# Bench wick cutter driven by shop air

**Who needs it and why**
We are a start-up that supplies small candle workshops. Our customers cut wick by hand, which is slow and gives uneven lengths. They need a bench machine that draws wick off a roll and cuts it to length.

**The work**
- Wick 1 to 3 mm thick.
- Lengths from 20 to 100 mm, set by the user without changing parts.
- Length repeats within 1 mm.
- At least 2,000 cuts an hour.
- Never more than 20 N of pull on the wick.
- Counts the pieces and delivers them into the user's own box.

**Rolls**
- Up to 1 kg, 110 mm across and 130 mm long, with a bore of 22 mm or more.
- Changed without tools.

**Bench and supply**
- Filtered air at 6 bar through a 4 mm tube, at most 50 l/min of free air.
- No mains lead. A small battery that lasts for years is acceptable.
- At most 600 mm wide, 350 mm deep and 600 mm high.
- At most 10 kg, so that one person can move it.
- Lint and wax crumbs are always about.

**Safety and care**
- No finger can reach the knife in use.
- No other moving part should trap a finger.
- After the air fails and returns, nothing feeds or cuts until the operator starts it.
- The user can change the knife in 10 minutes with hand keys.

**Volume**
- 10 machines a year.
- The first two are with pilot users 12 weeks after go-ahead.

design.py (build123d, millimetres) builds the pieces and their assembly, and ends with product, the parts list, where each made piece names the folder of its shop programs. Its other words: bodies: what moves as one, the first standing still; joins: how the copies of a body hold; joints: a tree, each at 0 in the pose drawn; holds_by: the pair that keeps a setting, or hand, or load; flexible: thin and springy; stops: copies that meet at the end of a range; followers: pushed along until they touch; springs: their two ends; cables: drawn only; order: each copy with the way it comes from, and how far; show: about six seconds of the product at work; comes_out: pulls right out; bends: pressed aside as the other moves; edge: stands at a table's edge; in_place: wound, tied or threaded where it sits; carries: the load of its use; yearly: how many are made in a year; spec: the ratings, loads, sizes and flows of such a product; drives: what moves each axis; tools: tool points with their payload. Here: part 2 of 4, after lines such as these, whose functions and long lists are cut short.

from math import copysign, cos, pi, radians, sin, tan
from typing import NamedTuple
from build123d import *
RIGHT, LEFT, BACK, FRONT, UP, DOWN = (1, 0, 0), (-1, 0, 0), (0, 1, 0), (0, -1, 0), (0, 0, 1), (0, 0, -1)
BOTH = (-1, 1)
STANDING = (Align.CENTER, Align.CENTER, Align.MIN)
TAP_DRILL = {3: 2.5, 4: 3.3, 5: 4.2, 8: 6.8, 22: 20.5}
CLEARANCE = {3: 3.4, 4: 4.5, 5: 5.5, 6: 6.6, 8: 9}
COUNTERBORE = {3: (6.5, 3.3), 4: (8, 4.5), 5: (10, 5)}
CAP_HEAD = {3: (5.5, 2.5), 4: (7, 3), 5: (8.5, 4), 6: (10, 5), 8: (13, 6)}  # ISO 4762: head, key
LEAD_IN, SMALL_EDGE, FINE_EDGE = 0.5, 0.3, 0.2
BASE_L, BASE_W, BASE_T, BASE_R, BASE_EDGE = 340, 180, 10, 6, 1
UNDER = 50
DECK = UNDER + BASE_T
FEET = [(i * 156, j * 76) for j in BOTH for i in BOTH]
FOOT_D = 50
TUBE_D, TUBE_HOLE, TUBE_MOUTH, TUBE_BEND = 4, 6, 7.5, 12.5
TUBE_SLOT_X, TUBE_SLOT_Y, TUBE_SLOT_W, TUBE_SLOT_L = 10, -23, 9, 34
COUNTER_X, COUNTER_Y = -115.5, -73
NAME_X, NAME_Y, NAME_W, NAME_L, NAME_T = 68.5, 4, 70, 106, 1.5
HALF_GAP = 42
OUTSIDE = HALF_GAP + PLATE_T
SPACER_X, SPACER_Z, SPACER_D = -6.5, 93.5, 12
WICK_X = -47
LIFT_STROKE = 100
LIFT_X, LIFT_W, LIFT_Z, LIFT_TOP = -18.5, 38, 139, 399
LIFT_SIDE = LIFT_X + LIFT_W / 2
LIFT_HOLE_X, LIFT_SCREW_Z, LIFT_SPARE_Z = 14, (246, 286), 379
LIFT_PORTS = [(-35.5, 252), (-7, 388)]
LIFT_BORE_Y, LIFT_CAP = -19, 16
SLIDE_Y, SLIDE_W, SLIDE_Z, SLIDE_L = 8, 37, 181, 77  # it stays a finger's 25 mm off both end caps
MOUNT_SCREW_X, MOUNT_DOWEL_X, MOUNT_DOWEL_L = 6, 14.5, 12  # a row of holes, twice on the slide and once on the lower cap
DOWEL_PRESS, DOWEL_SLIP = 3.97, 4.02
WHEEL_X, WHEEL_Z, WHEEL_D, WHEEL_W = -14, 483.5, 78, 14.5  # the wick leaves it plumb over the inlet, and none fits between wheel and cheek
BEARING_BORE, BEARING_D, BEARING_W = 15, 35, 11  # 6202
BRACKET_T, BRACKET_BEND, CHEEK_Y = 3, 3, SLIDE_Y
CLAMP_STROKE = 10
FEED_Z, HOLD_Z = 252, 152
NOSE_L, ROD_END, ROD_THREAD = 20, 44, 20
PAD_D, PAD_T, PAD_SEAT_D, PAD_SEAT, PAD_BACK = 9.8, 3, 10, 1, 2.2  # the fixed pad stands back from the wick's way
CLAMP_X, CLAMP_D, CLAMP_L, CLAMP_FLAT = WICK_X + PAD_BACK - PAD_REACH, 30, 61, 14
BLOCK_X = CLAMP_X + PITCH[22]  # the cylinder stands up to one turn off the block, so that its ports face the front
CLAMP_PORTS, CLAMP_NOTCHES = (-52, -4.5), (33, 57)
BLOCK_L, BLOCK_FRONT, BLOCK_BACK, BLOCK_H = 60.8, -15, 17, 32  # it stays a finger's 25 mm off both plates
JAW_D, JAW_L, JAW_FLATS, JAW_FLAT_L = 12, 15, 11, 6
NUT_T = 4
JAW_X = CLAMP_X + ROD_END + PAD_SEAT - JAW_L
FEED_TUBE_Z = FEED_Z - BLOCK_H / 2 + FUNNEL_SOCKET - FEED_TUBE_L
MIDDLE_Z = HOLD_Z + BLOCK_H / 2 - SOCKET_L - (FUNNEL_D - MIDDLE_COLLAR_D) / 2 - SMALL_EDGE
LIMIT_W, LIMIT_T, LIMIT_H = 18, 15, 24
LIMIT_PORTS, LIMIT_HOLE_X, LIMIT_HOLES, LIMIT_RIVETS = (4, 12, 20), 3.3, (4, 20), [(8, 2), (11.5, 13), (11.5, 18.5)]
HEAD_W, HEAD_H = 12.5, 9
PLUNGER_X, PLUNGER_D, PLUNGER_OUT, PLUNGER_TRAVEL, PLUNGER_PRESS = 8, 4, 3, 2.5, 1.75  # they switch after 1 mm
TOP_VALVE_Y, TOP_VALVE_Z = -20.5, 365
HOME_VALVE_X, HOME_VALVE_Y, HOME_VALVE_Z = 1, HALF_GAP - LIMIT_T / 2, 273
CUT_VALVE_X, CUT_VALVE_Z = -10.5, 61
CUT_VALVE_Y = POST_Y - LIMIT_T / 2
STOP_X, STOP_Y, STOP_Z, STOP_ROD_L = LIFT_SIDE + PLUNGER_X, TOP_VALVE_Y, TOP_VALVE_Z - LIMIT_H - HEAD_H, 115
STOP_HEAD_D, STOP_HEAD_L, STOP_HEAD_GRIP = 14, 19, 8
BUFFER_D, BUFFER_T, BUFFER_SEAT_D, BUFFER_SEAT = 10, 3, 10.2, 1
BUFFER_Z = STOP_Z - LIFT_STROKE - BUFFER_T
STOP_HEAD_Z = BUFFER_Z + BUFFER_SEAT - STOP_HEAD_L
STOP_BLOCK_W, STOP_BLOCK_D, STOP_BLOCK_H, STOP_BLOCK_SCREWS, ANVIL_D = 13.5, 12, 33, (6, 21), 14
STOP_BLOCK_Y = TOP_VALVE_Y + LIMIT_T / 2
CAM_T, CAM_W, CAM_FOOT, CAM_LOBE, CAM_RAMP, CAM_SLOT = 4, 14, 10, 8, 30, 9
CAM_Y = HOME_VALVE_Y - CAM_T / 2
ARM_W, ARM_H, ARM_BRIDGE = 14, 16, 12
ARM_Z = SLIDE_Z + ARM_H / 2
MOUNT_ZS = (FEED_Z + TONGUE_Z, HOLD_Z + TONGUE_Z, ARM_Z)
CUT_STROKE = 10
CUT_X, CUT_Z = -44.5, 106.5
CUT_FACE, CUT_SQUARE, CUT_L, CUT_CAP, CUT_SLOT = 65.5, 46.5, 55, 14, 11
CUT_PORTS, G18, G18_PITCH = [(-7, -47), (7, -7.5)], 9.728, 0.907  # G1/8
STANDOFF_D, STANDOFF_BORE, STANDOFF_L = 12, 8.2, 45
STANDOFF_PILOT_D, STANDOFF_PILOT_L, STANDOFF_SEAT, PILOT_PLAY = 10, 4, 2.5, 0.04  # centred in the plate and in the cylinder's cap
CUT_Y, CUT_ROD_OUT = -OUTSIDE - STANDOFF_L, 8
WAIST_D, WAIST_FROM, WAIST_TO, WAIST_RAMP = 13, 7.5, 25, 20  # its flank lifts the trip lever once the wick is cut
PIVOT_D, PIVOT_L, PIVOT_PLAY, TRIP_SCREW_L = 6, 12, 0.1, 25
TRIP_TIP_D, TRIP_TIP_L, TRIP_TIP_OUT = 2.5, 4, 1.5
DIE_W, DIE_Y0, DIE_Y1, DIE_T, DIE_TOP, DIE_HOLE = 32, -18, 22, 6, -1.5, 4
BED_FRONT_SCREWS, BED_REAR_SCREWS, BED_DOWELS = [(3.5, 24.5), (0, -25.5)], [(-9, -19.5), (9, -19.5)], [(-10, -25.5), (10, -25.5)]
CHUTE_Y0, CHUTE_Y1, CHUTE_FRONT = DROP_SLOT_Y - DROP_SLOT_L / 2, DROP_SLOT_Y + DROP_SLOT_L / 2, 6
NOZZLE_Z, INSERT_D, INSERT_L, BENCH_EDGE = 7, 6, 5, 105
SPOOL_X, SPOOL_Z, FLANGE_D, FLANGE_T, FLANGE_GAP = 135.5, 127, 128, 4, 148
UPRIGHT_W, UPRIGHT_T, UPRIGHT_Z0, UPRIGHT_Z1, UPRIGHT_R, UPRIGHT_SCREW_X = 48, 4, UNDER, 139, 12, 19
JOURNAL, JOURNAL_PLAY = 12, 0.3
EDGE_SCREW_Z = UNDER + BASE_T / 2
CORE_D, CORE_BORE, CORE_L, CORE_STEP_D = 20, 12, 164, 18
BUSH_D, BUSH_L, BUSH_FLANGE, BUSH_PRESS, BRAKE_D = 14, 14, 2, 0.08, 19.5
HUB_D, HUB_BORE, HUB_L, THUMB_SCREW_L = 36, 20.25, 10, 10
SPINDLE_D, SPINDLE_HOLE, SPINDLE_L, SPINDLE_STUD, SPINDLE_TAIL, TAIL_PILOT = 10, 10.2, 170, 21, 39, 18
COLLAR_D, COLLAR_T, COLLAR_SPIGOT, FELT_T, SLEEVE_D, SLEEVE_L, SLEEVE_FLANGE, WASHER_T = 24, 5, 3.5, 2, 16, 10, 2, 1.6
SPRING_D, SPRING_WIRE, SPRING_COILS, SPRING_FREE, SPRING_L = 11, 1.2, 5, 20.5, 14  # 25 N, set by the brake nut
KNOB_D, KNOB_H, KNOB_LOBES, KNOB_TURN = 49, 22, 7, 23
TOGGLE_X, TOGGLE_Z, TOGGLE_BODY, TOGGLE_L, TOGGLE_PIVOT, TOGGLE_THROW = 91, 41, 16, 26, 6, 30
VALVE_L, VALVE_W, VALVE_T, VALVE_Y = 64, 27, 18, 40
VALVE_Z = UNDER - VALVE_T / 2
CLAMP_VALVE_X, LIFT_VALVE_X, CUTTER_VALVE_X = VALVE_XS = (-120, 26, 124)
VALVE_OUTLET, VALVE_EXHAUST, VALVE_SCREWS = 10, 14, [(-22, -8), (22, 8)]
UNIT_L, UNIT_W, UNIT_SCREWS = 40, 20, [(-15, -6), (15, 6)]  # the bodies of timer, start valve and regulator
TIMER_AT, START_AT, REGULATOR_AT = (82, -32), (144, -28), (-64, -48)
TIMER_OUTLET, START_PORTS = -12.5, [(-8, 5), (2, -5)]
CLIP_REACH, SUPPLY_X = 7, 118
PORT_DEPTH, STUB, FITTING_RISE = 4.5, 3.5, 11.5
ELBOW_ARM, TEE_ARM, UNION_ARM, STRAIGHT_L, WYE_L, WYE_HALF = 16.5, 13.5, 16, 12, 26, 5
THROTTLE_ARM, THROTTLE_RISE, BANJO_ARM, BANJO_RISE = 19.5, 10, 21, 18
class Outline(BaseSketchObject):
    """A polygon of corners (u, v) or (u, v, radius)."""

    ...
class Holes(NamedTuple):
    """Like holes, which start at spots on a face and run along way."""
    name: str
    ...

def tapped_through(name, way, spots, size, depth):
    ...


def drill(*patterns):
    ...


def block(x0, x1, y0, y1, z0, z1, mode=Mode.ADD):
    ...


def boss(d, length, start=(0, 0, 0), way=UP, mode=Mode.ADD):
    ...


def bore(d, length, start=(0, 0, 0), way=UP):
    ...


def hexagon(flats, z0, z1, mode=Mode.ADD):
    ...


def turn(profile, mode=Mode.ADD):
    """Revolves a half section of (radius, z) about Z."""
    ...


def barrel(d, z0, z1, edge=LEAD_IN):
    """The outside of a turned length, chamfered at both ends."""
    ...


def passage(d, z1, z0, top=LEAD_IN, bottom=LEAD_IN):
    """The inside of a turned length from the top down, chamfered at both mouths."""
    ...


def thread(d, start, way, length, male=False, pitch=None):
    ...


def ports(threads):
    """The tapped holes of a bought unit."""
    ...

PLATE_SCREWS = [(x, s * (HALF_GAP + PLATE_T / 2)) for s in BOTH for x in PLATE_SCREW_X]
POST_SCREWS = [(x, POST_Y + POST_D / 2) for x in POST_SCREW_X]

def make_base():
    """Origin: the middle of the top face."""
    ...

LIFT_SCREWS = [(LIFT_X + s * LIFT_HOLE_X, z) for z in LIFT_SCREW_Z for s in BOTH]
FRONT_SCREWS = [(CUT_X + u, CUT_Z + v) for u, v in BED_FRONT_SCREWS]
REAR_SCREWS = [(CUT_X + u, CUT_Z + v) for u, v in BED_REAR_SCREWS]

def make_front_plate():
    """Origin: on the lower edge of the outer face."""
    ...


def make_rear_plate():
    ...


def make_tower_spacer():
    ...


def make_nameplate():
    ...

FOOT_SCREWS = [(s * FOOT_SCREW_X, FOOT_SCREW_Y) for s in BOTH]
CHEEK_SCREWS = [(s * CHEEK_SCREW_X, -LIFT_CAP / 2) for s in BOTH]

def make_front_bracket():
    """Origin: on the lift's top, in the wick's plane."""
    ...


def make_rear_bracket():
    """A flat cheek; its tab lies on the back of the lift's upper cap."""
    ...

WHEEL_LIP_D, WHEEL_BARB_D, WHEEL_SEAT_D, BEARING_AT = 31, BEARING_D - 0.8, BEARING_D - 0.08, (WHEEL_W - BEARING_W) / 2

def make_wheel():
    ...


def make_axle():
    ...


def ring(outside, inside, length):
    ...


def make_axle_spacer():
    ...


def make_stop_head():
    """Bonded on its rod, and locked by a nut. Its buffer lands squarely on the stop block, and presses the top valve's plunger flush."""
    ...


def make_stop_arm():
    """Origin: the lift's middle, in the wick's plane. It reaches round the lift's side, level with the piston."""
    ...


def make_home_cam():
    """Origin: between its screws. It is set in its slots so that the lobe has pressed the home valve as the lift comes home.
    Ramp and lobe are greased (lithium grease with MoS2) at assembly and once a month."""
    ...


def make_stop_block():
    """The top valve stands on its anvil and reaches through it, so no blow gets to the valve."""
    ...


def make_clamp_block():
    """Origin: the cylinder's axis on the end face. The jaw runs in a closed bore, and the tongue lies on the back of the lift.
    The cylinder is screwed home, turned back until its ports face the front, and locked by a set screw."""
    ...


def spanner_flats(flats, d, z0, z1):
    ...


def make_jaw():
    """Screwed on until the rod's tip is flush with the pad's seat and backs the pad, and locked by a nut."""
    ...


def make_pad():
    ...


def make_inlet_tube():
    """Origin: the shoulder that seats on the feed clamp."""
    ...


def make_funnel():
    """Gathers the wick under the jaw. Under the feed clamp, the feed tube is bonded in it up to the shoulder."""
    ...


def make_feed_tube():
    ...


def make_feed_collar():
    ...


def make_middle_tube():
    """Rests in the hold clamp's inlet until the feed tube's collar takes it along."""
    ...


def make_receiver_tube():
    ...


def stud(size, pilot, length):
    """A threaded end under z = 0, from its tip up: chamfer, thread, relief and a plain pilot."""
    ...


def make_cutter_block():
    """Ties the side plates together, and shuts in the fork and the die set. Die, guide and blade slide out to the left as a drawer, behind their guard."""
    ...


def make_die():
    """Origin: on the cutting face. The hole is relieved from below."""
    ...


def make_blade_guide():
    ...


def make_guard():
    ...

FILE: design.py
# ======================================================================== Spool
def make_upright():
    """Origin: the spool's axis."""
    foot, top, half = UPRIGHT_Z0 - SPOOL_Z, UPRIGHT_Z1 - SPOOL_Z, UPRIGHT_W / 2
    slot = (JOURNAL + JOURNAL_PLAY) / 2
    cradle = [(slot, top, 1.5), (slot, -JOURNAL / 2, 0.5), (-slot, -JOURNAL / 2, 0.5), (-slot, top, 1.5)]
    with BuildPart() as upright:
        with BuildSketch():
            Outline([(-half, foot, 1), (half, foot, 1), (half, top, UPRIGHT_R), *cradle, (-half, top, UPRIGHT_R)])
            with Locations(*[(s * UPRIGHT_SCREW_X, EDGE_SCREW_Z - SPOOL_Z) for s in BOTH]):
                Circle(CLEARANCE[4] / 2, mode=Mode.SUBTRACT)
        extrude(amount=UPRIGHT_T)
    return upright.part


def make_spool_flange():
    return ring(FLANGE_D, CORE_STEP_D + 0.2, FLANGE_T)


def make_loose_flange():
    return ring(FLANGE_D, HUB_BORE, FLANGE_T)


HUB_HOLE = tapped_through("thumb screw", LEFT, [(HUB_D / 2, 0, HUB_L / 2)], 4, (HUB_D - HUB_BORE) / 2 + 0.5)


def make_flange_hub():
    """Bonded behind the loose flange; its thumb screw holds that against the roll."""
    with BuildPart() as hub:
        turn(barrel(HUB_D, 0, HUB_L) + passage(HUB_BORE, HUB_L, 0))
        drill(HUB_HOLE)
    return hub.part


CORE_END = [*barrel(CORE_STEP_D, 0, CORE_L, 0.3)[:2], (CORE_STEP_D / 2, FLANGE_T), (CORE_D / 2, FLANGE_T)]
CORE_SEAT = [(BUSH_D / 2 + LEAD_IN, 0), (BUSH_D / 2, LEAD_IN), (BUSH_D / 2, BUSH_L + 1), (CORE_BORE / 2, BUSH_L + 1)]


def make_spool_core():
    with BuildPart() as core:
        turn(CORE_END + barrel(CORE_D, 0, CORE_L)[2:] + [(r, CORE_L - z) for r, z in CORE_SEAT] + CORE_SEAT[::-1])
    return core.part


BUSH_PROFILE = [(BRAKE_D / 2, -BUSH_FLANGE), (BRAKE_D / 2, 0), ((BUSH_D + BUSH_PRESS) / 2, 0), *barrel(BUSH_D + BUSH_PRESS, 0, BUSH_L)[2:]]


def make_spool_bush():
    with BuildPart() as bush:
        turn(BUSH_PROFILE + passage(SPINDLE_HOLE, BUSH_L, -BUSH_FLANGE))
    return bush.part


COLLAR_PROFILE = [*barrel(JOURNAL, -COLLAR_SPIGOT, 0, SMALL_EDGE)[:2], (JOURNAL / 2, 0), *barrel(COLLAR_D, 0, COLLAR_T)]
COLLAR_BORE, SLEEVE_BORE = 8.05, 8.2


def make_spool_collar():
    """Bonded on the spindle, up to its shoulder. It lies in the front upright's slot, where the star knob clamps it."""
    with BuildPart() as collar:
        turn(COLLAR_PROFILE + passage(COLLAR_BORE, COLLAR_T, -COLLAR_SPIGOT, FINE_EDGE, FINE_EDGE))
    return collar.part


SLEEVE_PROFILE = [(BRAKE_D / 2, 0), (BRAKE_D / 2, SLEEVE_FLANGE), (SLEEVE_D / 2, SLEEVE_FLANGE), *barrel(SLEEVE_D, 0, SLEEVE_L)[2:]]


def make_brake_sleeve():
    """Slides on the spindle's tail. Its square lies in the rear upright's slot, and so it can't turn."""
    with BuildPart() as sleeve:
        turn(SLEEVE_PROFILE + passage(SLEEVE_BORE, SLEEVE_L, 0, FINE_EDGE, FINE_EDGE))
        with BuildSketch(Plane.XY.offset(SLEEVE_FLANGE)):
            Circle(BRAKE_D)
            Rectangle(JOURNAL, JOURNAL, mode=Mode.SUBTRACT)
        extrude(amount=SLEEVE_L, mode=Mode.SUBTRACT)
    return sleeve.part


SPINDLE_FRONT = stud(8, COLLAR_T + 1, SPINDLE_STUD)
SPINDLE_REAR = [(r, SPINDLE_L - z) for r, z in stud(8, TAIL_PILOT, SPINDLE_TAIL)]


def make_spindle():
    """Origin: its front shoulder."""
    with BuildPart() as spindle:
        turn([(0, -SPINDLE_STUD), *SPINDLE_FRONT, (SPINDLE_D / 2, 0), *barrel(SPINDLE_D, 0, SPINDLE_L)[2:], *SPINDLE_REAR[::-1], (0, SPINDLE_L + SPINDLE_TAIL)])
    return spindle.part


def make_felt_washer():
    return ring(BRAKE_D, SPINDLE_D + 0.5, FELT_T)


def make_brake_spring():
    return ring(SPRING_D, SPRING_D - 2 * SPRING_WIRE, SPRING_L)  # the room that its coils take


# ======================================================================== Bought: cylinders
# The lift's parts have their origin under its middle, on the bench and in the wick's plane
SLIDE_TOP, LIFT_ROOF, CUSHION_D, CUSHION_L = SLIDE_Z + SLIDE_L, SLIDE_Z + SLIDE_L + LIFT_STROKE, 10, 15
LIFT_PLUG, RATING_PLATE = (-12, -HALF_GAP, 313.5), (9, -HALF_GAP, 314)
WAY_W, WAY_DEPTH, WAY_PLAY, FIN_W, BAND_W, BAND_T, BAND_DIP = 19, 4, 0.05, 3, 5, 0.3, 3
BAND_Y = LIFT_BORE_Y + 10.4
LIFT_DOWELS = [(s * MOUNT_DOWEL_X, SLIDE_Y - MOUNT_DOWEL_L / 2, z) for z in MOUNT_ZS for s in BOTH]
FEED_THREADS, HOLD_THREADS, ARM_THREADS = ([thread(5, (s * MOUNT_SCREW_X, SLIDE_Y, z), FRONT, SLIDE_Y + WAY_DEPTH) for s in BOTH] for z in MOUNT_ZS)
LIFT_THREADS = [
    *[thread(5, (s * LIFT_HOLE_X, -HALF_GAP, z), BACK, 11) for s in BOTH for z in (*LIFT_SCREW_Z, LIFT_SPARE_Z)],
    *[thread(4, (LIFT_W / 2, STOP_BLOCK_Y + STOP_BLOCK_D / 2, STOP_Z + z), LEFT, 8.5) for z in STOP_BLOCK_SCREWS],
    *[thread(5, (LIFT_W / 2, *p), LEFT, PORT_DEPTH) for p in LIFT_PORTS],
    *[thread(5, (*p, LIFT_TOP), DOWN, 11) for p in FOOT_SCREWS],
    *[thread(5, (x, SLIDE_Y, LIFT_TOP + z), FRONT, 11) for x, z in CHEEK_SCREWS],
    *HOLD_THREADS,
]


def dovetail(play, z0, z1, mode=Mode.ADD):
    mouth, depth = WAY_W / 2 + play, WAY_DEPTH + play
    with BuildSketch(Plane.XY.offset(z0)) as section:
        Outline([(-mouth - depth / 2, -depth), (mouth + depth / 2, -depth), (mouth, 0), (mouth, 1), (-mouth, 1), (-mouth, 0)])
    extrude(section.sketch, z1 - z0, mode=mode)


def band(play, mode=Mode.ADD):
    """The strip that seals the barrel's slot; between the seals it dips through the piston, under the fin."""
    run = [(0, SLIDE_Z), (0, SLIDE_Z + 10), (BAND_DIP, SLIDE_Z + 25), (BAND_DIP, SLIDE_TOP - 25), (0, SLIDE_TOP - 10), (0, LIFT_ROOF)]
    with BuildSketch(Plane.YZ) as section:
        Outline([(BAND_Y - dip + play, z) for dip, z in run] + [(BAND_Y - dip - BAND_T - play, z) for dip, z in run[::-1]])
    extrude(section.sketch, BAND_W / 2 + play, both=True, mode=mode)


def make_lift_body():
    with BuildPart() as body:
        block(-LIFT_W / 2, LIFT_W / 2, -HALF_GAP, SLIDE_Y, LIFT_Z, LIFT_TOP)
        chamfer(body.edges().filter_by(Axis.Z) + body.edges().group_by(Axis.Z)[-1], 1)
        block(-LIFT_W / 2, LIFT_W / 2, 0, SLIDE_Y, LIFT_Z + LIFT_CAP, LIFT_TOP - LIFT_CAP, Mode.SUBTRACT)
        dovetail(WAY_PLAY, LIFT_Z + LIFT_CAP, LIFT_TOP - LIFT_CAP, Mode.SUBTRACT)
        bore(20, LIFT_ROOF - SLIDE_Z, (0, LIFT_BORE_Y, SLIDE_Z))
        block(-FIN_W / 2 - 0.2, FIN_W / 2 + 0.2, LIFT_BORE_Y, 0, SLIDE_Z, LIFT_ROOF, Mode.SUBTRACT)
        block(-BAND_W / 2, BAND_W / 2, LIFT_BORE_Y, BAND_Y, SLIDE_Z, LIFT_ROOF, Mode.SUBTRACT)
        bore(9, 3, LIFT_PLUG, BACK)
        ports(LIFT_THREADS)
        for spot in LIFT_DOWELS[2:4]:
            bore(DOWEL_PRESS, MOUNT_DOWEL_L, spot, BACK)
        # Air ways from the ports to the cushions at both ends of the bore
        for (y, z), end, way in zip(LIFT_PORTS, (SLIDE_Z, LIFT_ROOF), BOTH):
            level = end + way * (CUSHION_L - 3)
            bore(CUSHION_D, CUSHION_L, (0, LIFT_BORE_Y, end), (0, 0, way))
            bore(2.5, LIFT_W / 2, (0, y, z), RIGHT)
            bore(3, z - level + 4, (0, y, level - 2))
            bore(2.5, abs(y - LIFT_BORE_Y), (0, LIFT_BORE_Y, level), (0, way, 0))
    return body.part


def make_lift_slide():
    """Piston and slide, joined by a fin through the barrel's slot."""
    lower = piston(20, SLIDE_Z, SLIDE_L, 0)[:-2]
    with BuildPart() as slide:
        with BuildSketch(Plane.XZ.offset(-LIFT_BORE_Y)):
            Outline(lower + [(r, SLIDE_Z + SLIDE_TOP - z) for r, z in lower[::-1]])
        revolve(axis=Axis((0, LIFT_BORE_Y, 0), UP))
        block(-FIN_W / 2, FIN_W / 2, LIFT_BORE_Y, 0, SLIDE_Z + 25, SLIDE_TOP - 25)
        band(0.2, Mode.SUBTRACT)
        dovetail(0, SLIDE_Z, SLIDE_TOP)
        block(-SLIDE_W / 2, SLIDE_W / 2, 0.5, SLIDE_Y, SLIDE_Z, SLIDE_TOP)
        ports(FEED_THREADS + ARM_THREADS)
        for spot in LIFT_DOWELS[:2] + LIFT_DOWELS[4:]:
            bore(DOWEL_PRESS, MOUNT_DOWEL_L, spot, BACK)
    return slide.part


def make_lift_band():
    with BuildPart() as strip:
        band(0)
    return strip.part


SEAL_AT, SEAL_W, SEAL_SQUEEZE = 4, 3, 0.4


def make_rod_seal(gland, rod):
    return ring(gland, rod - 2 * SEAL_SQUEEZE, SEAL_W)


def make_piston_seal(d):
    return ring(d + 2 * SEAL_SQUEEZE, d - 2 * SEAL_W, SEAL_W)


def piston(d, z, length, rod):
    """Half section of a piston with its seal groove, from the axis round to the rod."""
    r, groove = d / 2 - 0.05, d / 2 - SEAL_W
    return [(0, z), (r, z), (r, z + SEAL_AT), (groove, z + SEAL_AT), (groove, z + SEAL_AT + SEAL_W), (r, z + SEAL_AT + SEAL_W), (r, z + length), (rod / 2, z + length)]


def make_lift_plug():
    with BuildPart() as plug:
        turn([(0, 0), *barrel(9, 0, 3, 0.3), (0, 3)])
    return plug.part


def make_rating_plate():
    with BuildPart() as plate:
        with BuildSketch():
            RectangleRounded(14, 27, 1.5)
        extrude(amount=0.3)
    return plate.part


CLAMP_FLOOR, CLAMP_PISTON_L, CLAMP_BUSH_AT, CLAMP_SEAL_AT = -44, 20, 4, 15
CLAMP_THREADS = [thread(22, (0, 0, 0), UP, NOSE_L, male=True), *[thread(5, (CLAMP_FLAT, 0, z), LEFT, PORT_DEPTH) for z in CLAMP_PORTS]]
CLAMP_ROD_THREADS = [thread(8, (0, 0, ROD_END - ROD_THREAD), UP, ROD_THREAD, male=True)]


def make_clamp_cylinder():
    r, seam = CLAMP_D / 2, 5 - CLAMP_L
    with BuildPart() as cylinder:
        turn([(0, -CLAMP_L), (r, -CLAMP_L, 1.5), (r, seam - 0.4), (r - 0.4, seam), (r, seam + 0.4), (r, 0, 1), (11, 0), (11, NOSE_L - 1), (10, NOSE_L), (0, NOSE_L)])
        block(CLAMP_FLAT, r, -r, r, -CLAMP_L, 0, Mode.SUBTRACT)
        for angle in CLAMP_NOTCHES:
            with Locations((0, 0, -CLAMP_L)), PolarLocations(r, 4, angle):
                Box(3, 2, 4.5, align=STANDING, mode=Mode.SUBTRACT)
        bore(20, CLAMP_PISTON_L + CLAMP_STROKE, (0, 0, CLAMP_FLOOR))
        bore(12, CLAMP_L + NOSE_L, (0, 0, CLAMP_PORTS[0] - 2))
        ports(CLAMP_THREADS)
        for z in CLAMP_PORTS:
            bore(2.5, r, (0, 0, z), RIGHT)
    return cylinder.part


def make_clamp_piston():
    with BuildPart() as rod:
        turn([*piston(20, CLAMP_FLOOR, CLAMP_PISTON_L, 8), *barrel(8, 0, ROD_END)[2:], (0, ROD_END)])
    return rod.part


CUT_PISTON_L, CUT_BUSH_AT, CUT_SEAL_AT, CUT_SEAM = 17, -8.5, -3.5, 1.5
CUT_FLOOR = -CUT_CAP - CUT_STROKE - CUT_PISTON_L
CUT_CORNERS = [(i * CUT_SQUARE / 2, j * CUT_SQUARE / 2) for i in BOTH for j in BOTH]
BARREL_THREADS, CAP_THREADS = ([thread(G18, (x, CUT_FACE / 2, z), FRONT, 6.5, pitch=G18_PITCH)] for x, z in CUT_PORTS)
CAP_THREADS += [thread(8, (*p, -STANDOFF_SEAT), DOWN, CUT_CAP - STANDOFF_SEAT) for p in CUT_CORNERS]
BARREL_THREADS += [thread(8, (x, y, 5 - CUT_L), UP, 14) for x, y in CUT_CORNERS if x * y < 0]
COLLAR_BOLT_L = CUT_L - 4
CUT_ROD_THREADS = [thread(10, (0, 0, CUT_ROD_OUT), DOWN, 17)]
SENSOR_SLOT = [(0, -2.5), (0, 2.5), (-1.5, 2.5), (-1.5, 3.25), (-5, 3.25, 1), (-5, -3.25, 1), (-1.5, -3.25), (-1.5, -2.5)]


def cutter_section(z0, z1, inset=0):
    """The ports are on +Y; the other three faces have two sensor slots each."""
    with BuildSketch(Plane.XY.offset(z0)) as section:
        RectangleRounded(CUT_FACE - 2 * inset, CUT_FACE - 2 * inset, 7 - inset)
        with PolarLocations(CUT_FACE / 2, 3, 180, 270), Locations((0, -CUT_SLOT), (0, CUT_SLOT)):
            Outline(SENSOR_SLOT, Mode.SUBTRACT)
    extrude(section.sketch, z1 - z0)


def make_cutter_barrel():
    with BuildPart() as body:
        cutter_section(-CUT_L, -CUT_CAP - CUT_SEAM)
        cutter_section(-CUT_CAP - CUT_SEAM, -CUT_CAP, CUT_SEAM / 2)
        bore(50, CUT_L, (0, 0, CUT_FLOOR))
        bore(26, 9, (0, 0, CUT_FLOOR), DOWN)
        bore(12, 2.5, (0, 0, -CUT_L))
        for x, y in CUT_CORNERS:
            bore(15.5 if x * y > 0 else 11.5, 5, (x, y, -CUT_L))
            bore(8.2 if x * y > 0 else TAP_DRILL[8], CUT_L, (x, y, -CUT_L))
        ports(BARREL_THREADS)
        bore(4, CUT_FACE / 2, (CUT_PORTS[0][0], 0, CUT_PORTS[0][1]), BACK)
    return body.part


def make_cutter_cap():
    with BuildPart() as cap:
        cutter_section(-CUT_CAP, 0)
        bore(20, CUT_CAP, way=DOWN)
        bore(26, CUT_CAP + CUT_BUSH_AT, (0, 0, -CUT_CAP))
        for corner in CUT_CORNERS:
            bore(STANDOFF_D + PILOT_PLAY, STANDOFF_SEAT, (*corner, 0), DOWN)
        ports(CAP_THREADS)
        bore(3, CUT_FACE / 2, (CUT_PORTS[1][0], 0, CUT_PORTS[1][1] - 3), BACK)
    return cap.part


def make_cutter_piston():
    with BuildPart() as rod:
        turn([*piston(50, CUT_FLOOR, CUT_PISTON_L, 16), *barrel(16, 0, CUT_ROD_OUT)[2:], (0, CUT_ROD_OUT)])
        spanner_flats(13, 16, 2, CUT_ROD_OUT)
        ports(CUT_ROD_THREADS)
    return rod.part


def make_collar_bolt():
    with BuildPart() as bolt:
        turn([(0, 0.5), (7, 0.5, 0.8), (7, 5), (4, 5), (4, COLLAR_BOLT_L), (0, COLLAR_BOLT_L)])
        hexagon(8, 0.5, 4, Mode.SUBTRACT)
    return bolt.part


# ======================================================================== Bought: valves, sensor and counter
LIMIT_THREADS = [thread(5, (LIMIT_W, 0, z), LEFT, PORT_DEPTH) for z in LIMIT_PORTS]
PLUNGER_TAIL, PLUNGER_COLLAR = 8.5, 4
END_PLUNGER = Plane((PLUNGER_X, 0, LIMIT_H), RIGHT, UP).location
SIDE_PLUNGER = Plane((0, 0, LIMIT_H + HEAD_H / 2), UP, LEFT).location


def plunger_way(mouth):
    with Locations(mouth):
        bore(PLUNGER_D + 0.1, PLUNGER_TAIL + PLUNGER_TRAVEL + 0.2, way=DOWN)
        bore(5.6, 2 + PLUNGER_TRAVEL, (0, 0, 2 - PLUNGER_COLLAR), DOWN)


def make_limit_valve():
    """Origin: the foot of the back face. Ports 1, 3 and 2 from the foot up."""
    with BuildPart() as valve:
        block(0, LIMIT_W, -LIMIT_T / 2, LIMIT_T / 2, 0, LIMIT_H)
        chamfer(valve.edges().filter_by(Axis.Z), 0.5)
        plunger_way(END_PLUNGER)
        ports(LIMIT_THREADS)
        for z in LIMIT_HOLES:
            bore(3.2, LIMIT_T, (LIMIT_HOLE_X, -LIMIT_T / 2, z), BACK)
        # Flush rivet heads
        with Locations(*[Plane((x, s * LIMIT_T / 2, z), z_dir=(0, -s, 0)) for s in BOTH for x, z in LIMIT_RIVETS]):
            Cylinder(1.4, 0.5, align=STANDING, mode=Mode.SUBTRACT)
            Cone(0.7, 1.1, 0.5, align=STANDING)
    return valve.part


def make_valve_head():
    """A wedge inside, whose slanted guide shows in front, turns the plunger's push down into the valve."""
    with BuildPart() as head:
        block(0, HEAD_W, -HEAD_W / 2, HEAD_W / 2, LIMIT_H, LIMIT_H + HEAD_H)
        fillet(head.edges().filter_by(Axis.Y).group_by(Axis.Z)[-1], 1.5)
        boss(PLUNGER_D + 0.1, 2, (PLUNGER_X, 0, LIMIT_H), DOWN)
        with Locations((PLUNGER_X, 0, LIMIT_H + HEAD_H)):
            Cone(3.5, 2, 3, align=STANDING)
        plunger_way(SIDE_PLUNGER)
        with BuildSketch(Plane.XZ.offset(HEAD_W / 2)):
            with Locations((4.5, LIMIT_H + HEAD_H / 2)):
                SlotOverall(7, 2.5, rotation=-50)
        extrude(amount=-1.5, mode=Mode.SUBTRACT)
    return head.part


def make_plunger(out):
    """Origin: where it leaves the valve."""
    r, z = PLUNGER_D / 2, -PLUNGER_COLLAR
    with BuildPart() as plunger:
        turn([(0, -PLUNGER_TAIL), (r, -PLUNGER_TAIL), (r, z), (2.75, z), (2.75, z + 2), (r, z + 2), (r, out, r - 0.2), (0, out)])
    return plunger.part


def valve_threads(pilots):
    return [*[thread(5, (s * VALVE_OUTLET, -VALVE_W / 2, 0), BACK, PORT_DEPTH) for s in BOTH],
            *[thread(5, (s * VALVE_EXHAUST, VALVE_W / 2, 0), FRONT, PORT_DEPTH) for s in (-1, 0, 1)],
            *[thread(5, (s * VALVE_L / 2, 0, 0), (-s, 0, 0), PORT_DEPTH) for s in pilots]]


def make_directional_valve(pilots):
    """Pilot 14, outlet 4 and exhaust 5 lie to the left; pilot 12 or the spring, outlet 2 and exhaust 3 to the right."""
    with BuildPart() as valve:
        Box(VALVE_L - 12, VALVE_W, VALVE_T)
        Box(VALVE_L, VALVE_W - 5, VALVE_T - 1)
        ports(valve_threads(pilots))
        drill(Holes("mounting", UP, [(*p, -VALVE_T / 2) for p in VALVE_SCREWS], 3.2, VALVE_T, counterbore=(6, 3)))
    return valve.part


TIMER_THREADS = [thread(5, (-UNIT_L / 2, 0, 0), RIGHT, PORT_DEPTH), thread(5, (TIMER_OUTLET, UNIT_W / 2, 0), FRONT, PORT_DEPTH)]
START_THREADS = [*[thread(5, (*p, -VALVE_T / 2), UP, PORT_DEPTH) for p in START_PORTS], thread(5, (0, UNIT_W / 2, 0), FRONT, PORT_DEPTH)]
REGULATOR_THREADS = [thread(5, (s * UNIT_L / 2, 0, 0), (-s, 0, 0), PORT_DEPTH) for s in BOTH]
BUTTON = Plane((UNIT_L / 2 + 4, 0, 0), BACK, RIGHT).location


def unit_body(threads):
    Box(UNIT_L, UNIT_W, VALVE_T)
    ports(threads)
    drill(Holes("mounting", UP, [(*p, -VALVE_T / 2) for p in UNIT_SCREWS], 3.2, VALVE_T, counterbore=(6, 3)))


def make_timer():
    """Its reservoir and its needle point down."""
    with BuildPart() as timer:
        unit_body(TIMER_THREADS)
        boss(19, 10, (0, 0, -VALVE_T / 2), DOWN)
        boss(6, 9, (15, -4, -VALVE_T / 2), DOWN)
    return timer.part


def make_start_valve():
    """A collar round the button keeps it from being pressed by chance."""
    with BuildPart() as valve:
        unit_body(START_THREADS)
        boss(17, 12, (UNIT_L / 2, 0, 0), RIGHT)
        with Locations(BUTTON):
            bore(15, 8)
        plunger_way(BUTTON)
    return valve.part


def make_start_button():
    with BuildPart() as button:
        add(make_plunger(2 * PLUNGER_OUT))
        turn([(0, PLUNGER_OUT), (7, PLUNGER_OUT), (7, 7.5, 1.5), (0, 7.5)])
    return button.part


def make_regulator():
    with BuildPart() as regulator:
        unit_body(REGULATOR_THREADS)
        boss(15, 10, (0, 0, -VALVE_T / 2), DOWN)
    return regulator.part


TOGGLE_NECK, TOGGLE_OUTLET = 9, -12
TOGGLE_THREADS = [thread(12, (0, 0, 0), UP, TOGGLE_NECK, male=True), thread(5, (0, 0, -TOGGLE_L), UP, PORT_DEPTH),
                  thread(5, (-TOGGLE_BODY / 2, 0, TOGGLE_OUTLET), RIGHT, PORT_DEPTH)]


def make_toggle_valve():
    throat = 1.5 / cos(radians(TOGGLE_THROW))
    mouth = throat + (TOGGLE_NECK - TOGGLE_PIVOT) * tan(radians(TOGGLE_THROW))
    with BuildPart() as valve:
        with BuildSketch():
            RectangleRounded(TOGGLE_BODY, TOGGLE_BODY, 2)
        extrude(amount=-TOGGLE_L)
        boss(12, TOGGLE_NECK)
        turn([(0, TOGGLE_PIVOT), (throat, TOGGLE_PIVOT), (mouth, TOGGLE_NECK), (0, TOGGLE_NECK)], Mode.SUBTRACT)
        with Locations((0, 0, TOGGLE_PIVOT)):
            Sphere(3.05, mode=Mode.SUBTRACT)
        bore(1.6, 9.1, (0, -4.55, TOGGLE_PIVOT), BACK)
        ports(TOGGLE_THREADS)
    return valve.part


def make_toggle_lever():
    with BuildPart() as lever:
        Sphere(3)
        turn([(0, 0), (1.5, 0), (1.5, 7), (2.2, 22, 1.8), (0, 22)])
        boss(1.5, 9, (0, -4.5, 0), BACK)
    return lever.part


COUNTER_BODY, COUNTER_DEPTH, BEZEL_H = (44.8, 22, 0.5), 30, 5


def make_counter():
    with BuildPart() as counter:
        with BuildSketch():
            RectangleRounded(48, 24, 1.5)
        extrude(amount=BEZEL_H)
        chamfer(counter.edges().group_by(Axis.Z)[-1], 1)
        with BuildSketch():
            RectangleRounded(*COUNTER_BODY)
        extrude(amount=-COUNTER_DEPTH)
        block(-17, 19, -4, 8, BEZEL_H - 1.5, BEZEL_H, Mode.SUBTRACT)
        block(-22, -18, -9, -5, BEZEL_H, BEZEL_H + 1)
    return counter.part


def make_counter_display():
    with BuildPart() as display:
        block(-17, 19, -4, 8, BEZEL_H - 1.5, BEZEL_H - 0.5)
    return display.part


def make_counter_clip():
    """Origin: on the base's underside. Two bowed springs, and a release ear at each end."""
    half = [(0, -2), (22, 0), (26, 0), (29, -13), (25.5, -13), (24, -6), (0, -8)]
    with BuildPart() as clip:
        with BuildSketch(Plane.XZ):
            Outline(half + [(-u, v) for u, v in half[-2:0:-1]])
        extrude(amount=14, both=True)
        with BuildSketch():
            RectangleRounded(*COUNTER_BODY)
        extrude(amount=-COUNTER_DEPTH, mode=Mode.SUBTRACT)
    return clip.part


def make_reed_switch():
    with BuildPart() as switch:
        with BuildSketch():
            Outline(SENSOR_SLOT)
        extrude(amount=28)
        block(0, 3.5, -2.5, 2.5, 2, 8)
    return switch.part


# ======================================================================== Bought: fittings
STUB_THREADS = [thread(5, (0, 0, 0), DOWN, STUB, male=True)]


def stub(flats=7, height=4):
    turn([(0, -STUB), (2, -STUB), (2.5, 0.5 - STUB), (2.5, 0), (0, 0)])
    hexagon(flats, 0, height)


def push_in(start, way, length, d=8):
    """An arm that ends in a release collar, with the socket for the tube."""
    start, way = Vector(start), Vector(way)
    boss(d, length - 2.5, start, way)
    boss(d - 2, 1, start + way * (length - 2.5), way)
    boss(d, 1.5, start + way * (length - 1.5), way)
    bore(TUBE_D + 0.1, 8, start + way * length, -way)


def make_elbow():
    with BuildPart() as fitting:
        stub()
        boss(6, FITTING_RISE)
        push_in((-4, 0, FITTING_RISE), RIGHT, ELBOW_ARM + 4)
        fillet(fitting.edges().filter_by(GeomType.CIRCLE).sort_by(Axis.X)[0], 0.9)
        bore(2.5, FITTING_RISE + STUB, (0, 0, -STUB))
        bore(3, ELBOW_ARM, (-2, 0, FITTING_RISE), RIGHT)
    return fitting.part


def make_branch_tee():
    with BuildPart() as fitting:
        stub()
        for way in (LEFT, RIGHT):
            push_in((0, 0, FITTING_RISE), way, TEE_ARM)
        boss(6, FITTING_RISE)
        bore(2.5, FITTING_RISE + STUB, (0, 0, -STUB))
        bore(3, 2 * TEE_ARM, (-TEE_ARM, 0, FITTING_RISE), RIGHT)
    return fitting.part


def make_union_tee():
    with BuildPart() as fitting:
        for way in (LEFT, RIGHT):
            push_in((0, 0, 0), way, UNION_ARM, 10)
        push_in((0, 0, 0), UP, UNION_ARM, 9.5)
        bore(2.5, UNION_ARM)
        bore(3, 2 * UNION_ARM, (-UNION_ARM, 0, 0), RIGHT)
    return fitting.part


def make_straight_fitting():
    with BuildPart() as fitting:
        stub(8.5)
        push_in((0, 0, 0), UP, STRAIGHT_L)
        bore(2.5, STRAIGHT_L, (0, 0, -STUB))
    return fitting.part


def make_wye():
    with BuildPart() as fitting:
        stub(8.5)
        with BuildSketch(Plane.XY.offset(4)):
            SlotCenterToCenter(2 * WYE_HALF, 9)
        extrude(amount=8)
        for side in BOTH:
            push_in((side * WYE_HALF, 0, 12), UP, WYE_L - 12)
            bore(2.5, WYE_L, (side * WYE_HALF, 0, 8))
        bore(2.5, 8 + STUB, (0, 0, -STUB))
        bore(3, 2 * WYE_HALF + 4, (-WYE_HALF - 2, 0, 8), RIGHT)
    return fitting.part

def make_throttle():
    with BuildPart() as valve:
        stub(7, 3)
        turn([(0, 3), (4, 3), (4, 17), (1.5, 17), (1.5, 28), (0, 28)])
        hexagon(7.5, 17, 21)
        boss(5.5, 10, (0, 0, THROTTLE_RISE), RIGHT)
        bore(2.5, THROTTLE_RISE + STUB + 2, (0, 0, -STUB))
        bore(2, 10, (0, 0, THROTTLE_RISE), RIGHT)
    return valve.part


def make_throttle_outlet():
    with BuildPart() as outlet:
        push_in((5, 0, THROTTLE_RISE), RIGHT, THROTTLE_ARM - 5)
        bore(5.5, 10, (0, 0, THROTTLE_RISE), RIGHT)
        bore(2, THROTTLE_ARM, (0, 0, THROTTLE_RISE), RIGHT)
    return outlet.part


def make_throttle_knob():
    with BuildPart() as knob:
        turn([(0, 28), (1.5, 28), (1.5, 24), (3, 24, 1), (3, 30, 1), (0, 30)])
    return knob.part


def make_banjo_throttle():
    with BuildPart() as valve:
        turn([(0, -5), (4, -5), (G18 / 2, -4), (G18 / 2, 0), (6, 0), (6, 23.5), (6.5, 23.5), (6.5, 26, 1), (0, 26)])
        push_in((0, 0, BANJO_RISE), RIGHT, BANJO_ARM, 10)
        bore(4, BANJO_RISE + 7, (0, 0, -5))
        bore(3, BANJO_ARM, (0, 0, BANJO_RISE), RIGHT)
        block(-3, 3, -0.5, 0.5, 24.5, 26, Mode.SUBTRACT)
    return valve.part


def make_silencer():
    with BuildPart() as silencer:
        stub(6.5, 4.5)
        turn([(0, 4.5), (3.6, 4.5), (3.6, 15, 1), (0, 15)])
        bore(2.5, 16, (0, 0, -STUB))
    return silencer.part


def make_bronze_silencer():
    with BuildPart() as silencer:
        stub(6.5, 2.5)
        turn([(0, 2.5), (3.2, 2.5), (2.8, 7, 1), (0, 7)])
        bore(2.5, 9, (0, 0, -STUB))
    return silencer.part


def make_exhaust_throttle():
    with BuildPart() as valve:
        stub(8, 4)
        turn([(0, 4), (3.5, 4), (3.5, 11), (2, 11), (2, 19), (0, 19)])
        hexagon(7, 11, 13.5)
        block(-2, 2, -0.4, 0.4, 17.5, 19, Mode.SUBTRACT)
        bore(2.5, 11, (0, 0, -STUB))
    return valve.part


def make_cable_tie():
    with BuildPart() as tie:
        with BuildSketch():
            Circle(5.5)
            with Locations((6.5, 0)):
                Rectangle(4, 4.5)
            Circle(4.5, mode=Mode.SUBTRACT)
        extrude(amount=1.25, both=True)
    return tie.part


CLIP_T = 3


def make_tube_clip():
    x, z = CLIP_REACH, VALVE_Z - UNDER
    with BuildPart() as clip:
        with BuildSketch(Plane.XZ):
            Outline([(-5, 0), (-5, -CLIP_T), (x - 3.2, -CLIP_T), (x - 3.2, z - 3.2, 3), (x + 3.2, z - 3.2, 3), (x + 3.2, 0)])
            with Locations((x, z)):
                Circle(TUBE_D / 2, mode=Mode.SUBTRACT)
        extrude(amount=4, both=True)
        bore(CLEARANCE[4], CLIP_T, way=DOWN)
    return clip.part


# ======================================================================== Bought: standard parts
def make_foot():
    with BuildPart() as foot:
        turn([(0, 0), (FOOT_D / 2, 0, 1), (FOOT_D / 2, 8, 2), (8, 15, 3), (7, 19, 1), (4, 19), (4, 9), (0, 9)])
    return foot.part


def make_foot_stud():
    with BuildPart() as rod:
        turn([(0, 9), (4, 9), *barrel(8, 9, DECK)[2:], (0, DECK)])
        hexagon(13, 22, 27)
    return rod.part


def make_star_knob():
    with BuildPart() as knob:
        with BuildSketch(Plane.XY.offset(10)) as star:
            Circle(KNOB_D / 2)
            with PolarLocations(34.8, KNOB_LOBES, 180 / KNOB_LOBES):
                Circle(14.5, mode=Mode.SUBTRACT)
            fillet(star.vertices().filter_by(lambda v: abs(v.Y) > 0.01 and Vector(v).length > KNOB_D / 2 - 0.01), 2.5)
        extrude(amount=KNOB_H - 10)
        turn([(0, 10), (20, 10), (26, 13), (26, 17), (19, KNOB_H, 5), (0, KNOB_H)], Mode.INTERSECT)
        turn([(0, 0), (9.5, 0), (10.5, 10), (0, 10)])
        bore(8, 15)
    return knob.part


def make_insert():
    with BuildPart() as insert:
        boss(INSERT_D, INSERT_L, way=DOWN)
        bore(5, INSERT_L, way=DOWN)
    return insert.part


def make_buffer():
    with BuildPart() as buffer:
        Cylinder(BUFFER_D / 2, BUFFER_T, align=STANDING)
    return buffer.part


def shank(size, length):
    tip = min(0.12 * size, 0.6)
    return [(0, -length), (size / 2 - tip, -length), (size / 2, tip - length), (size / 2, 0)]


def make_cap_screw(size, length):
    head, key = CAP_HEAD[size]
    with BuildPart() as screw:
        turn([*shank(size, length), (head / 2, 0), (head / 2, 0.9 * size), (0.45 * head, size), (0, size)])
        hexagon(key, 0.45 * size, size, Mode.SUBTRACT)
    return screw.part


def make_button_screw(size, length):
    height = 0.55 * size
    with BuildPart() as screw:
        turn([*shank(size, length), (0.95 * size, 0), (0.95 * size, 0.15 * height), (0.75 * size, 0.7 * height, 0.6 * size), (0.42 * size, height), (0, height)])
        hexagon(size / 2 + 0.5, 0.35 * height, height, Mode.SUBTRACT)
    return screw.part


def chamfered_hexagon(flats, height):
    hexagon(flats, 0, height)
    turn([(0, 0), (0.48 * flats, 0), (0.6 * flats, 0.07 * flats), (0.6 * flats, height - 0.07 * flats), (0.48 * flats, height), (0, height)], Mode.INTERSECT)


def make_stop_rod():
    with BuildPart() as rod:
        turn([(0, -STOP_ROD_L), *barrel(8, -STOP_ROD_L, 0, 0.6), (0, 0)])
    return rod.part


def make_set_screw(size, length):
    with BuildPart() as screw:
        turn([*shank(size, length), (0, 0)])
        hexagon(size / 2, -size / 2, 0, Mode.SUBTRACT)
    return screw.part


def make_thumb_screw():
    with BuildPart() as screw:
        turn([*shank(4, THUMB_SCREW_L), *barrel(9, 0, 8), (0, 8)])  # its knurl is left plain
    return screw.part


def make_trip_screw():
    """Origin: the end of its tip."""
    with BuildPart() as screw:
        turn([(0, TRIP_TIP_OUT), *barrel(4, TRIP_TIP_OUT, TRIP_SCREW_L)[:2], (2, TRIP_SCREW_L), (0, TRIP_SCREW_L)])
        bore(TRIP_TIP_D, TRIP_TIP_L)
        hexagon(2, TRIP_SCREW_L - 2, TRIP_SCREW_L, Mode.SUBTRACT)
    return screw.part


def make_trip_tip():
    """Acetal, which slides dry on the push rod."""
    with BuildPart() as tip:
        turn([(0, 0), (TRIP_TIP_D / 2, 0, 1.2), (TRIP_TIP_D / 2, TRIP_TIP_L), (0, TRIP_TIP_L)])
    return tip.part


PIVOT_THREAD = 9.5


def make_pivot_screw():
    """Origin: the end of its shoulder."""
    r = PIVOT_D / 2 - 0.01
    with BuildPart() as screw:
        turn([*shank(5, PIVOT_THREAD), (r, 0), (r, PIVOT_L), (5, PIVOT_L), *barrel(10, 0, PIVOT_L + 4.5)[2:], (0, PIVOT_L + 4.5)])
        hexagon(3, PIVOT_L + 2, PIVOT_L + 4.5, Mode.SUBTRACT)
    return screw.part


def make_nut(size, flats, height, insert=0):
    with BuildPart() as nut:
        chamfered_hexagon(flats, height)
        if insert:
            turn([(0, height), (0.47 * flats, height), (0.4 * flats, height + insert), (0, height + insert)])
        bore(size, height + insert)
    return nut.part


def make_dowel(length):
    with BuildPart() as pin:
        turn([(0, 0), *barrel(4, 0, length, 0.4), (0, length)])
    return pin.part


# ======================================================================== Places
def at(x, y, z, way=UP, side=None):
    """A piece's Z along way, and its X along side."""
    return Plane((x, y, z), side or (BACK if abs(way[0]) == 1 else RIGHT), way).location


def about_x(angle):
    """A direction that swings from straight down toward the back."""
    return 0, sin(radians(angle)), -cos(radians(angle))


def about_y(angle):
    """A direction that swings from the right upward."""
    return cos(radians(angle)), 0, sin(radians(angle))


LIFT = at(LIFT_X, 0, 0)
WHEEL = at(WHEEL_X, -WHEEL_W / 2, WHEEL_Z, BACK)
BEARING = WHEEL * at(0, 0, BEARING_AT)
CLAMP_ZS = (FEED_Z, HOLD_Z)
CLAMPS = [at(CLAMP_X, 0, z, RIGHT, FRONT) for z in CLAMP_ZS]
CUTTER = at(CUT_X, CUT_Y, CUT_Z, BACK)
DIE_SET = at(CUT_X, 0, CUT_Z)
SPOOL = at(SPOOL_X, 0, SPOOL_Z, BACK)
TOP_VALVE = at(LIFT_SIDE, TOP_VALVE_Y, TOP_VALVE_Z, DOWN)
HOME_VALVE = at(HOME_VALVE_X, HOME_VALVE_Y, HOME_VALVE_Z)
CUT_VALVE = at(CUT_VALVE_X, CUT_VALVE_Y, CUT_VALVE_Z)
TRIP = at(CUT_X + WAIST_D / 2, CUT_VALVE_Y, CUT_Z, RIGHT)
TIMER, START, REGULATOR = (at(*p, VALVE_Z) for p in (TIMER_AT, START_AT, REGULATOR_AT))
TOGGLE = at(TOGGLE_X, -BASE_W / 2, TOGGLE_Z, FRONT)
COUNTER = at(COUNTER_X, COUNTER_Y, DECK)
REED = at(CUT_X - CUT_FACE / 2, CUT_Y - CUT_L + 6, CUT_Z - CUT_SLOT, BACK, LEFT)
TIE = at(26, 30, 227, about_y(-104), about_y(-14))


def limit_port(valve, number, side=FRONT):
    return at(*(valve * Pos(LIMIT_W, 0, LIMIT_PORTS[(1, 3, 2).index(number)])).position, RIGHT, side)


def outlet(x, side):
    return at(x + side * VALVE_OUTLET, VALVE_Y - VALVE_W / 2, VALVE_Z, FRONT)


def inlet(x, side=RIGHT):
    return at(x, VALVE_Y + VALVE_W / 2, VALVE_Z, BACK, side)


def pilot(x, end, side):
    return at(x + end * VALVE_L / 2, VALVE_Y, VALVE_Z, (end, 0, 0), side)


def unit_port(unit, port, side=None):
    return unit * at(*port["from"], tuple((Vector(port["from"]) - Vector(port["to"])).normalized()), side)


def clamp_port(z, number, angle):
    return at(CLAMP_X + CLAMP_PORTS[number], -CLAMP_FLAT, z, FRONT, about_y(angle))


ELBOWS = {
    "feed shut": clamp_port(FEED_Z, 0, 180), "feed open": clamp_port(FEED_Z, 1, 182),
    "hold shut": clamp_port(HOLD_Z, 0, 102), "hold open": clamp_port(HOLD_Z, 1, 143),
    "top in": limit_port(TOP_VALVE, 1, about_x(78)), "top out": limit_port(TOP_VALVE, 2, DOWN),
    "home out": limit_port(HOME_VALVE, 2, about_x(33)),
    "cut in": limit_port(CUT_VALVE, 1), "cut out": limit_port(CUT_VALVE, 2, about_x(-78)),
    "hold pilot": pilot(CLAMP_VALVE_X, -1, DOWN), "feed pilot": pilot(CLAMP_VALVE_X, 1, FRONT),
    "raise pilot": pilot(LIFT_VALVE_X, -1, FRONT), "lower pilot": pilot(LIFT_VALVE_X, 1, FRONT),
    "clamp supply": inlet(CLAMP_VALVE_X, about_y(-45)), "cutter supply": inlet(CUTTER_VALVE_X, about_y(-135)),
    "start in": unit_port(START, START_THREADS[0], LEFT), "nozzle": at(WICK_X, CHUTE_Y0 - CHUTE_FRONT, NOZZLE_Z, FRONT, about_y(10)),
}
TEES = {
    "home in": limit_port(HOME_VALVE, 1, about_x(33)), "lift supply": inlet(LIFT_VALVE_X), "cut pilot": pilot(CUTTER_VALVE_X, -1, FRONT),
    "supply": TOGGLE * at(0, 0, -TOGGLE_L, DOWN), "start out": unit_port(START, START_THREADS[1]), "start pilot": unit_port(START, START_THREADS[2]),
}
STRAIGHTS = {
    "raise": outlet(LIFT_VALVE_X, -1), "lower": outlet(LIFT_VALVE_X, 1),
    "cut": outlet(CUTTER_VALVE_X, -1), "return": outlet(CUTTER_VALVE_X, 1), "blast": inlet(CUTTER_VALVE_X - VALVE_EXHAUST),
    "hold shut": outlet(CLAMP_VALVE_X, -1), "feed shut": outlet(CLAMP_VALVE_X, 1),
    "toggle out": TOGGLE * at(-TOGGLE_BODY / 2, 0, TOGGLE_OUTLET, LEFT), "timer out": unit_port(TIMER, TIMER_THREADS[1]), "regulator in": unit_port(REGULATOR, REGULATOR_THREADS[1]),
}
WYES = {"regulator out": unit_port(REGULATOR, REGULATOR_THREADS[0]), "timer in": unit_port(TIMER, TIMER_THREADS[0])}
THROTTLES = {"raise": at(LIFT_SIDE, *LIFT_PORTS[0], RIGHT, DOWN), "lower": at(LIFT_SIDE, *LIFT_PORTS[1], RIGHT, about_x(33))}
BANJOS = [CUTTER * at(x, CUT_FACE / 2, z, BACK, side) for (x, z), side in zip(CUT_PORTS, (RIGHT, LEFT))]
UNIONS = [at(TUBE_SLOT_X, -104, 24), at(TUBE_SLOT_X, -78, 22, BACK)]

if __name__ == "__main__":
    foot, foot_stud, thin_nut = make_foot(), make_foot_stud(), make_nut(8, 13, NUT_T)
    small_seal, short_dowel, guard, guard_screw = make_piston_seal(20), make_dowel(MOUNT_DOWEL_L), make_guard(), make_button_screw(3, 8)
    clamp_block, clamp_cylinder, clamp_piston, jaw, pad = make_clamp_block(), make_clamp_cylinder(), make_clamp_piston(), make_jaw(), make_pad()
    limit_valve, plunger, funnel = make_limit_valve(), make_plunger(PLUNGER_OUT), make_funnel()
    elbow, branch_tee, straight_fitting, bronze_silencer = make_elbow(), make_branch_tee(), make_straight_fitting(), make_bronze_silencer()
    m3x20, m4x12, m4x16, m5x12, m5x16 = (make_cap_screw(*size) for size in ((3, 20), (4, 12), (4, 16), (5, 12), (5, 16)))
    edge_screw = make_button_screw(4, 10)
    assembly = Compound(children=[
        at(0, 0, DECK) * make_base(),  # Base-1
        *[at(*p, 0) * foot for p in FEET],  # Foot
        *[at(*p, 0) * foot_stud for p in FEET],  # Foot stud
        *[at(*p, UNDER - NUT_T) * thin_nut for p in FEET],  # Foot nut
        at(NAME_X, NAME_Y, DECK) * make_nameplate(),  # Nameplate-1
        at(0, -OUTSIDE, DECK) * make_front_plate(),  # Front plate-1
        at(0, OUTSIDE, DECK) * make_rear_plate(),  # Rear plate-1
        *[at(*p, UNDER + COUNTERBORE[4][1], DOWN) * m4x16 for p in PLATE_SCREWS + POST_SCREWS],  # Base screw
        at(SPACER_X, -HALF_GAP, SPACER_Z, BACK) * make_tower_spacer(),  # Tower spacer-1
        *[at(SPACER_X, s * OUTSIDE, SPACER_Z, (0, s, 0)) * m5x16 for s in BOTH],  # Spacer screw

        LIFT * make_lift_body(),  # Lift body-1
        LIFT * at(*LIFT_PLUG, BACK) * make_lift_plug(),  # Lift plug-1
        LIFT * at(*RATING_PLATE, FRONT) * make_rating_plate(),  # Rating plate-1
        LIFT * make_lift_band(),  # Lift band-1
        LIFT * make_lift_slide(),  # Lift slide-1
        *[LIFT * at(0, LIFT_BORE_Y, z) * small_seal for z in (SLIDE_Z + SEAL_AT, SLIDE_TOP - SEAL_AT - SEAL_W)],  # Lift piston seal
        *[LIFT * at(*p, BACK) * short_dowel for p in LIFT_DOWELS],  # Lift dowel
        *[at(x, COUNTERBORE[5][1] - OUTSIDE, z, FRONT) * m5x12 for x, z in LIFT_SCREWS],  # Lift screw
        at(LIFT_SIDE, STOP_BLOCK_Y, STOP_Z) * make_stop_block(),  # Stop block-1
        *[at(LIFT_SIDE + STOP_BLOCK_W - COUNTERBORE[4][1], STOP_BLOCK_Y + STOP_BLOCK_D / 2, STOP_Z + z, RIGHT) * m4x16 for z in STOP_BLOCK_SCREWS],  # Stop block screw

        at(LIFT_X, 0, LIFT_TOP) * make_front_bracket(),  # Front bracket-1
        at(LIFT_X, CHEEK_Y + BRACKET_T, LIFT_TOP, FRONT) * make_rear_bracket(),  # Rear bracket-1
        *[LIFT * at(*p, LIFT_TOP + BRACKET_T) * m5x12 for p in FOOT_SCREWS],  # Bracket screw
        *[LIFT * at(x, CHEEK_Y + BRACKET_T, LIFT_TOP + z, BACK) * m5x12 for x, z in CHEEK_SCREWS],  # Bracket screw
        WHEEL * make_wheel(),  # Wheel-1
        BEARING * ring(BEARING_D, 30.4, BEARING_W),  # Bearing outer ring-1
        *[BEARING * at(0, 0, z) * ring(30.4, 21.5, 1) for z in (0.3, BEARING_W - 1.3)],  # Bearing seal
        BEARING * at(0, 0, 3) * ring(30.4, 21.5, BEARING_W - 6),  # Bearing cage-1
        BEARING * ring(21.4, BEARING_BORE, BEARING_W),  # Bearing inner ring-1
        at(WHEEL_X, -CHEEK_Y, WHEEL_Z, BACK) * make_axle(),  # Axle-1
        at(WHEEL_X, CHEEK_Y, WHEEL_Z, FRONT) * make_axle_spacer(),  # Axle spacer-1
        at(WHEEL_X, -CHEEK_Y - BRACKET_T, WHEEL_Z, FRONT) * make_cap_screw(6, 30),  # Axle screw-1
        at(WHEEL_X, CHEEK_Y + BRACKET_T, WHEEL_Z, BACK) * make_nut(6, 10, 5.2, 1.8),  # Axle nut-1

        at(LIFT_X, 0, ARM_Z) * make_stop_arm(),  # Stop arm-1
        at(LIFT_X, CAM_Y + CAM_T, ARM_Z, FRONT) * make_home_cam(),  # Home cam-1
        *[LIFT * at(s * MOUNT_SCREW_X, CAM_Y + CAM_T, ARM_Z, BACK) * ring(10, 5.3, 1) for s in BOTH],  # Arm washer
        *[LIFT * at(s * MOUNT_SCREW_X, CAM_Y + CAM_T + 1, ARM_Z, BACK) * make_button_screw(5, 40) for s in BOTH],  # Arm screw
        at(STOP_X, STOP_Y, BUFFER_Z) * make_buffer(),  # Buffer-1
        at(STOP_X, STOP_Y, STOP_HEAD_Z) * make_stop_head(),  # Stop head-1
        at(STOP_X, STOP_Y, STOP_HEAD_Z - NUT_T, UP, BACK) * thin_nut,  # Head nut-1
        at(STOP_X, STOP_Y, STOP_HEAD_Z + STOP_HEAD_GRIP) * make_stop_rod(),  # Stop rod-1
        at(STOP_X, STOP_Y, ARM_Z + ARM_H / 2, UP, BACK) * thin_nut,  # Stop nut-1

        *[at(BLOCK_X, 0, z) * clamp_block for z in CLAMP_ZS],  # Clamp block
        *[place * clamp_cylinder for place in CLAMPS],  # Clamp cylinder
        *[at(BLOCK_X + NOSE_L / 2, 0, z + BLOCK_H / 2) * make_set_screw(4, 5) for z in CLAMP_ZS],  # Nose screw
        *[place * at(0, 0, CLAMP_BUSH_AT) * ring(12, 8.05, 11) for place in CLAMPS],  # Clamp rod bush
        *[place * at(0, 0, CLAMP_SEAL_AT) * make_rod_seal(12, 8) for place in CLAMPS],  # Clamp rod seal
        *[place * clamp_piston for place in CLAMPS],  # Clamp piston
        *[place * at(0, 0, CLAMP_FLOOR + SEAL_AT) * small_seal for place in CLAMPS],  # Clamp piston seal
        *[at(JAW_X - NUT_T, 0, z, RIGHT) * thin_nut for z in CLAMP_ZS],  # Jaw nut
        *[at(JAW_X, 0, z, RIGHT) * jaw for z in CLAMP_ZS],  # Jaw
        *[at(x, 0, z, RIGHT) * pad for z in CLAMP_ZS for x in (JAW_X + JAW_L - PAD_SEAT, WICK_X + PAD_BACK)],  # Pad
        at(WICK_X, 0, FEED_Z + BLOCK_H / 2, UP, BACK) * make_inlet_tube(),  # Inlet tube-1
        *[at(WICK_X, 0, z - BLOCK_H / 2) * funnel for z in CLAMP_ZS],  # Funnel
        at(WICK_X, 0, FEED_TUBE_Z) * make_feed_tube(),  # Feed tube-1
        at(WICK_X, 0, FEED_TUBE_Z) * make_feed_collar(),  # Feed collar-1
        at(WICK_X, 0, MIDDLE_Z) * make_middle_tube(),  # Middle tube-1
        at(WICK_X, 0, HOLD_Z + BLOCK_H / 2) * make_receiver_tube(),  # Receiver tube-1
        *[LIFT * at(s * MOUNT_SCREW_X, BLOCK_BACK - COUNTERBORE[5][1], z, BACK) * m5x12 for z in MOUNT_ZS[:2] for s in BOTH],  # Clamp screw

        DIE_SET * make_cutter_block(),  # Cutter block-1
        *[DIE_SET * at(u, -HALF_GAP - MOUNT_DOWEL_L / 2, v, BACK) * short_dowel for u, v in BED_DOWELS],  # Block dowel
        *[at(x, -OUTSIDE, z, FRONT) * m5x16 for x, z in FRONT_SCREWS],  # Cutter block screw
        *[at(x, OUTSIDE, z, BACK) * m5x16 for x, z in REAR_SCREWS],  # Cutter block screw
        DIE_SET * at(0, 0, DIE_TOP) * make_die(),  # Die-1
        DIE_SET * at(0, 0, DIE_TOP) * make_blade_guide(),  # Blade guide-1
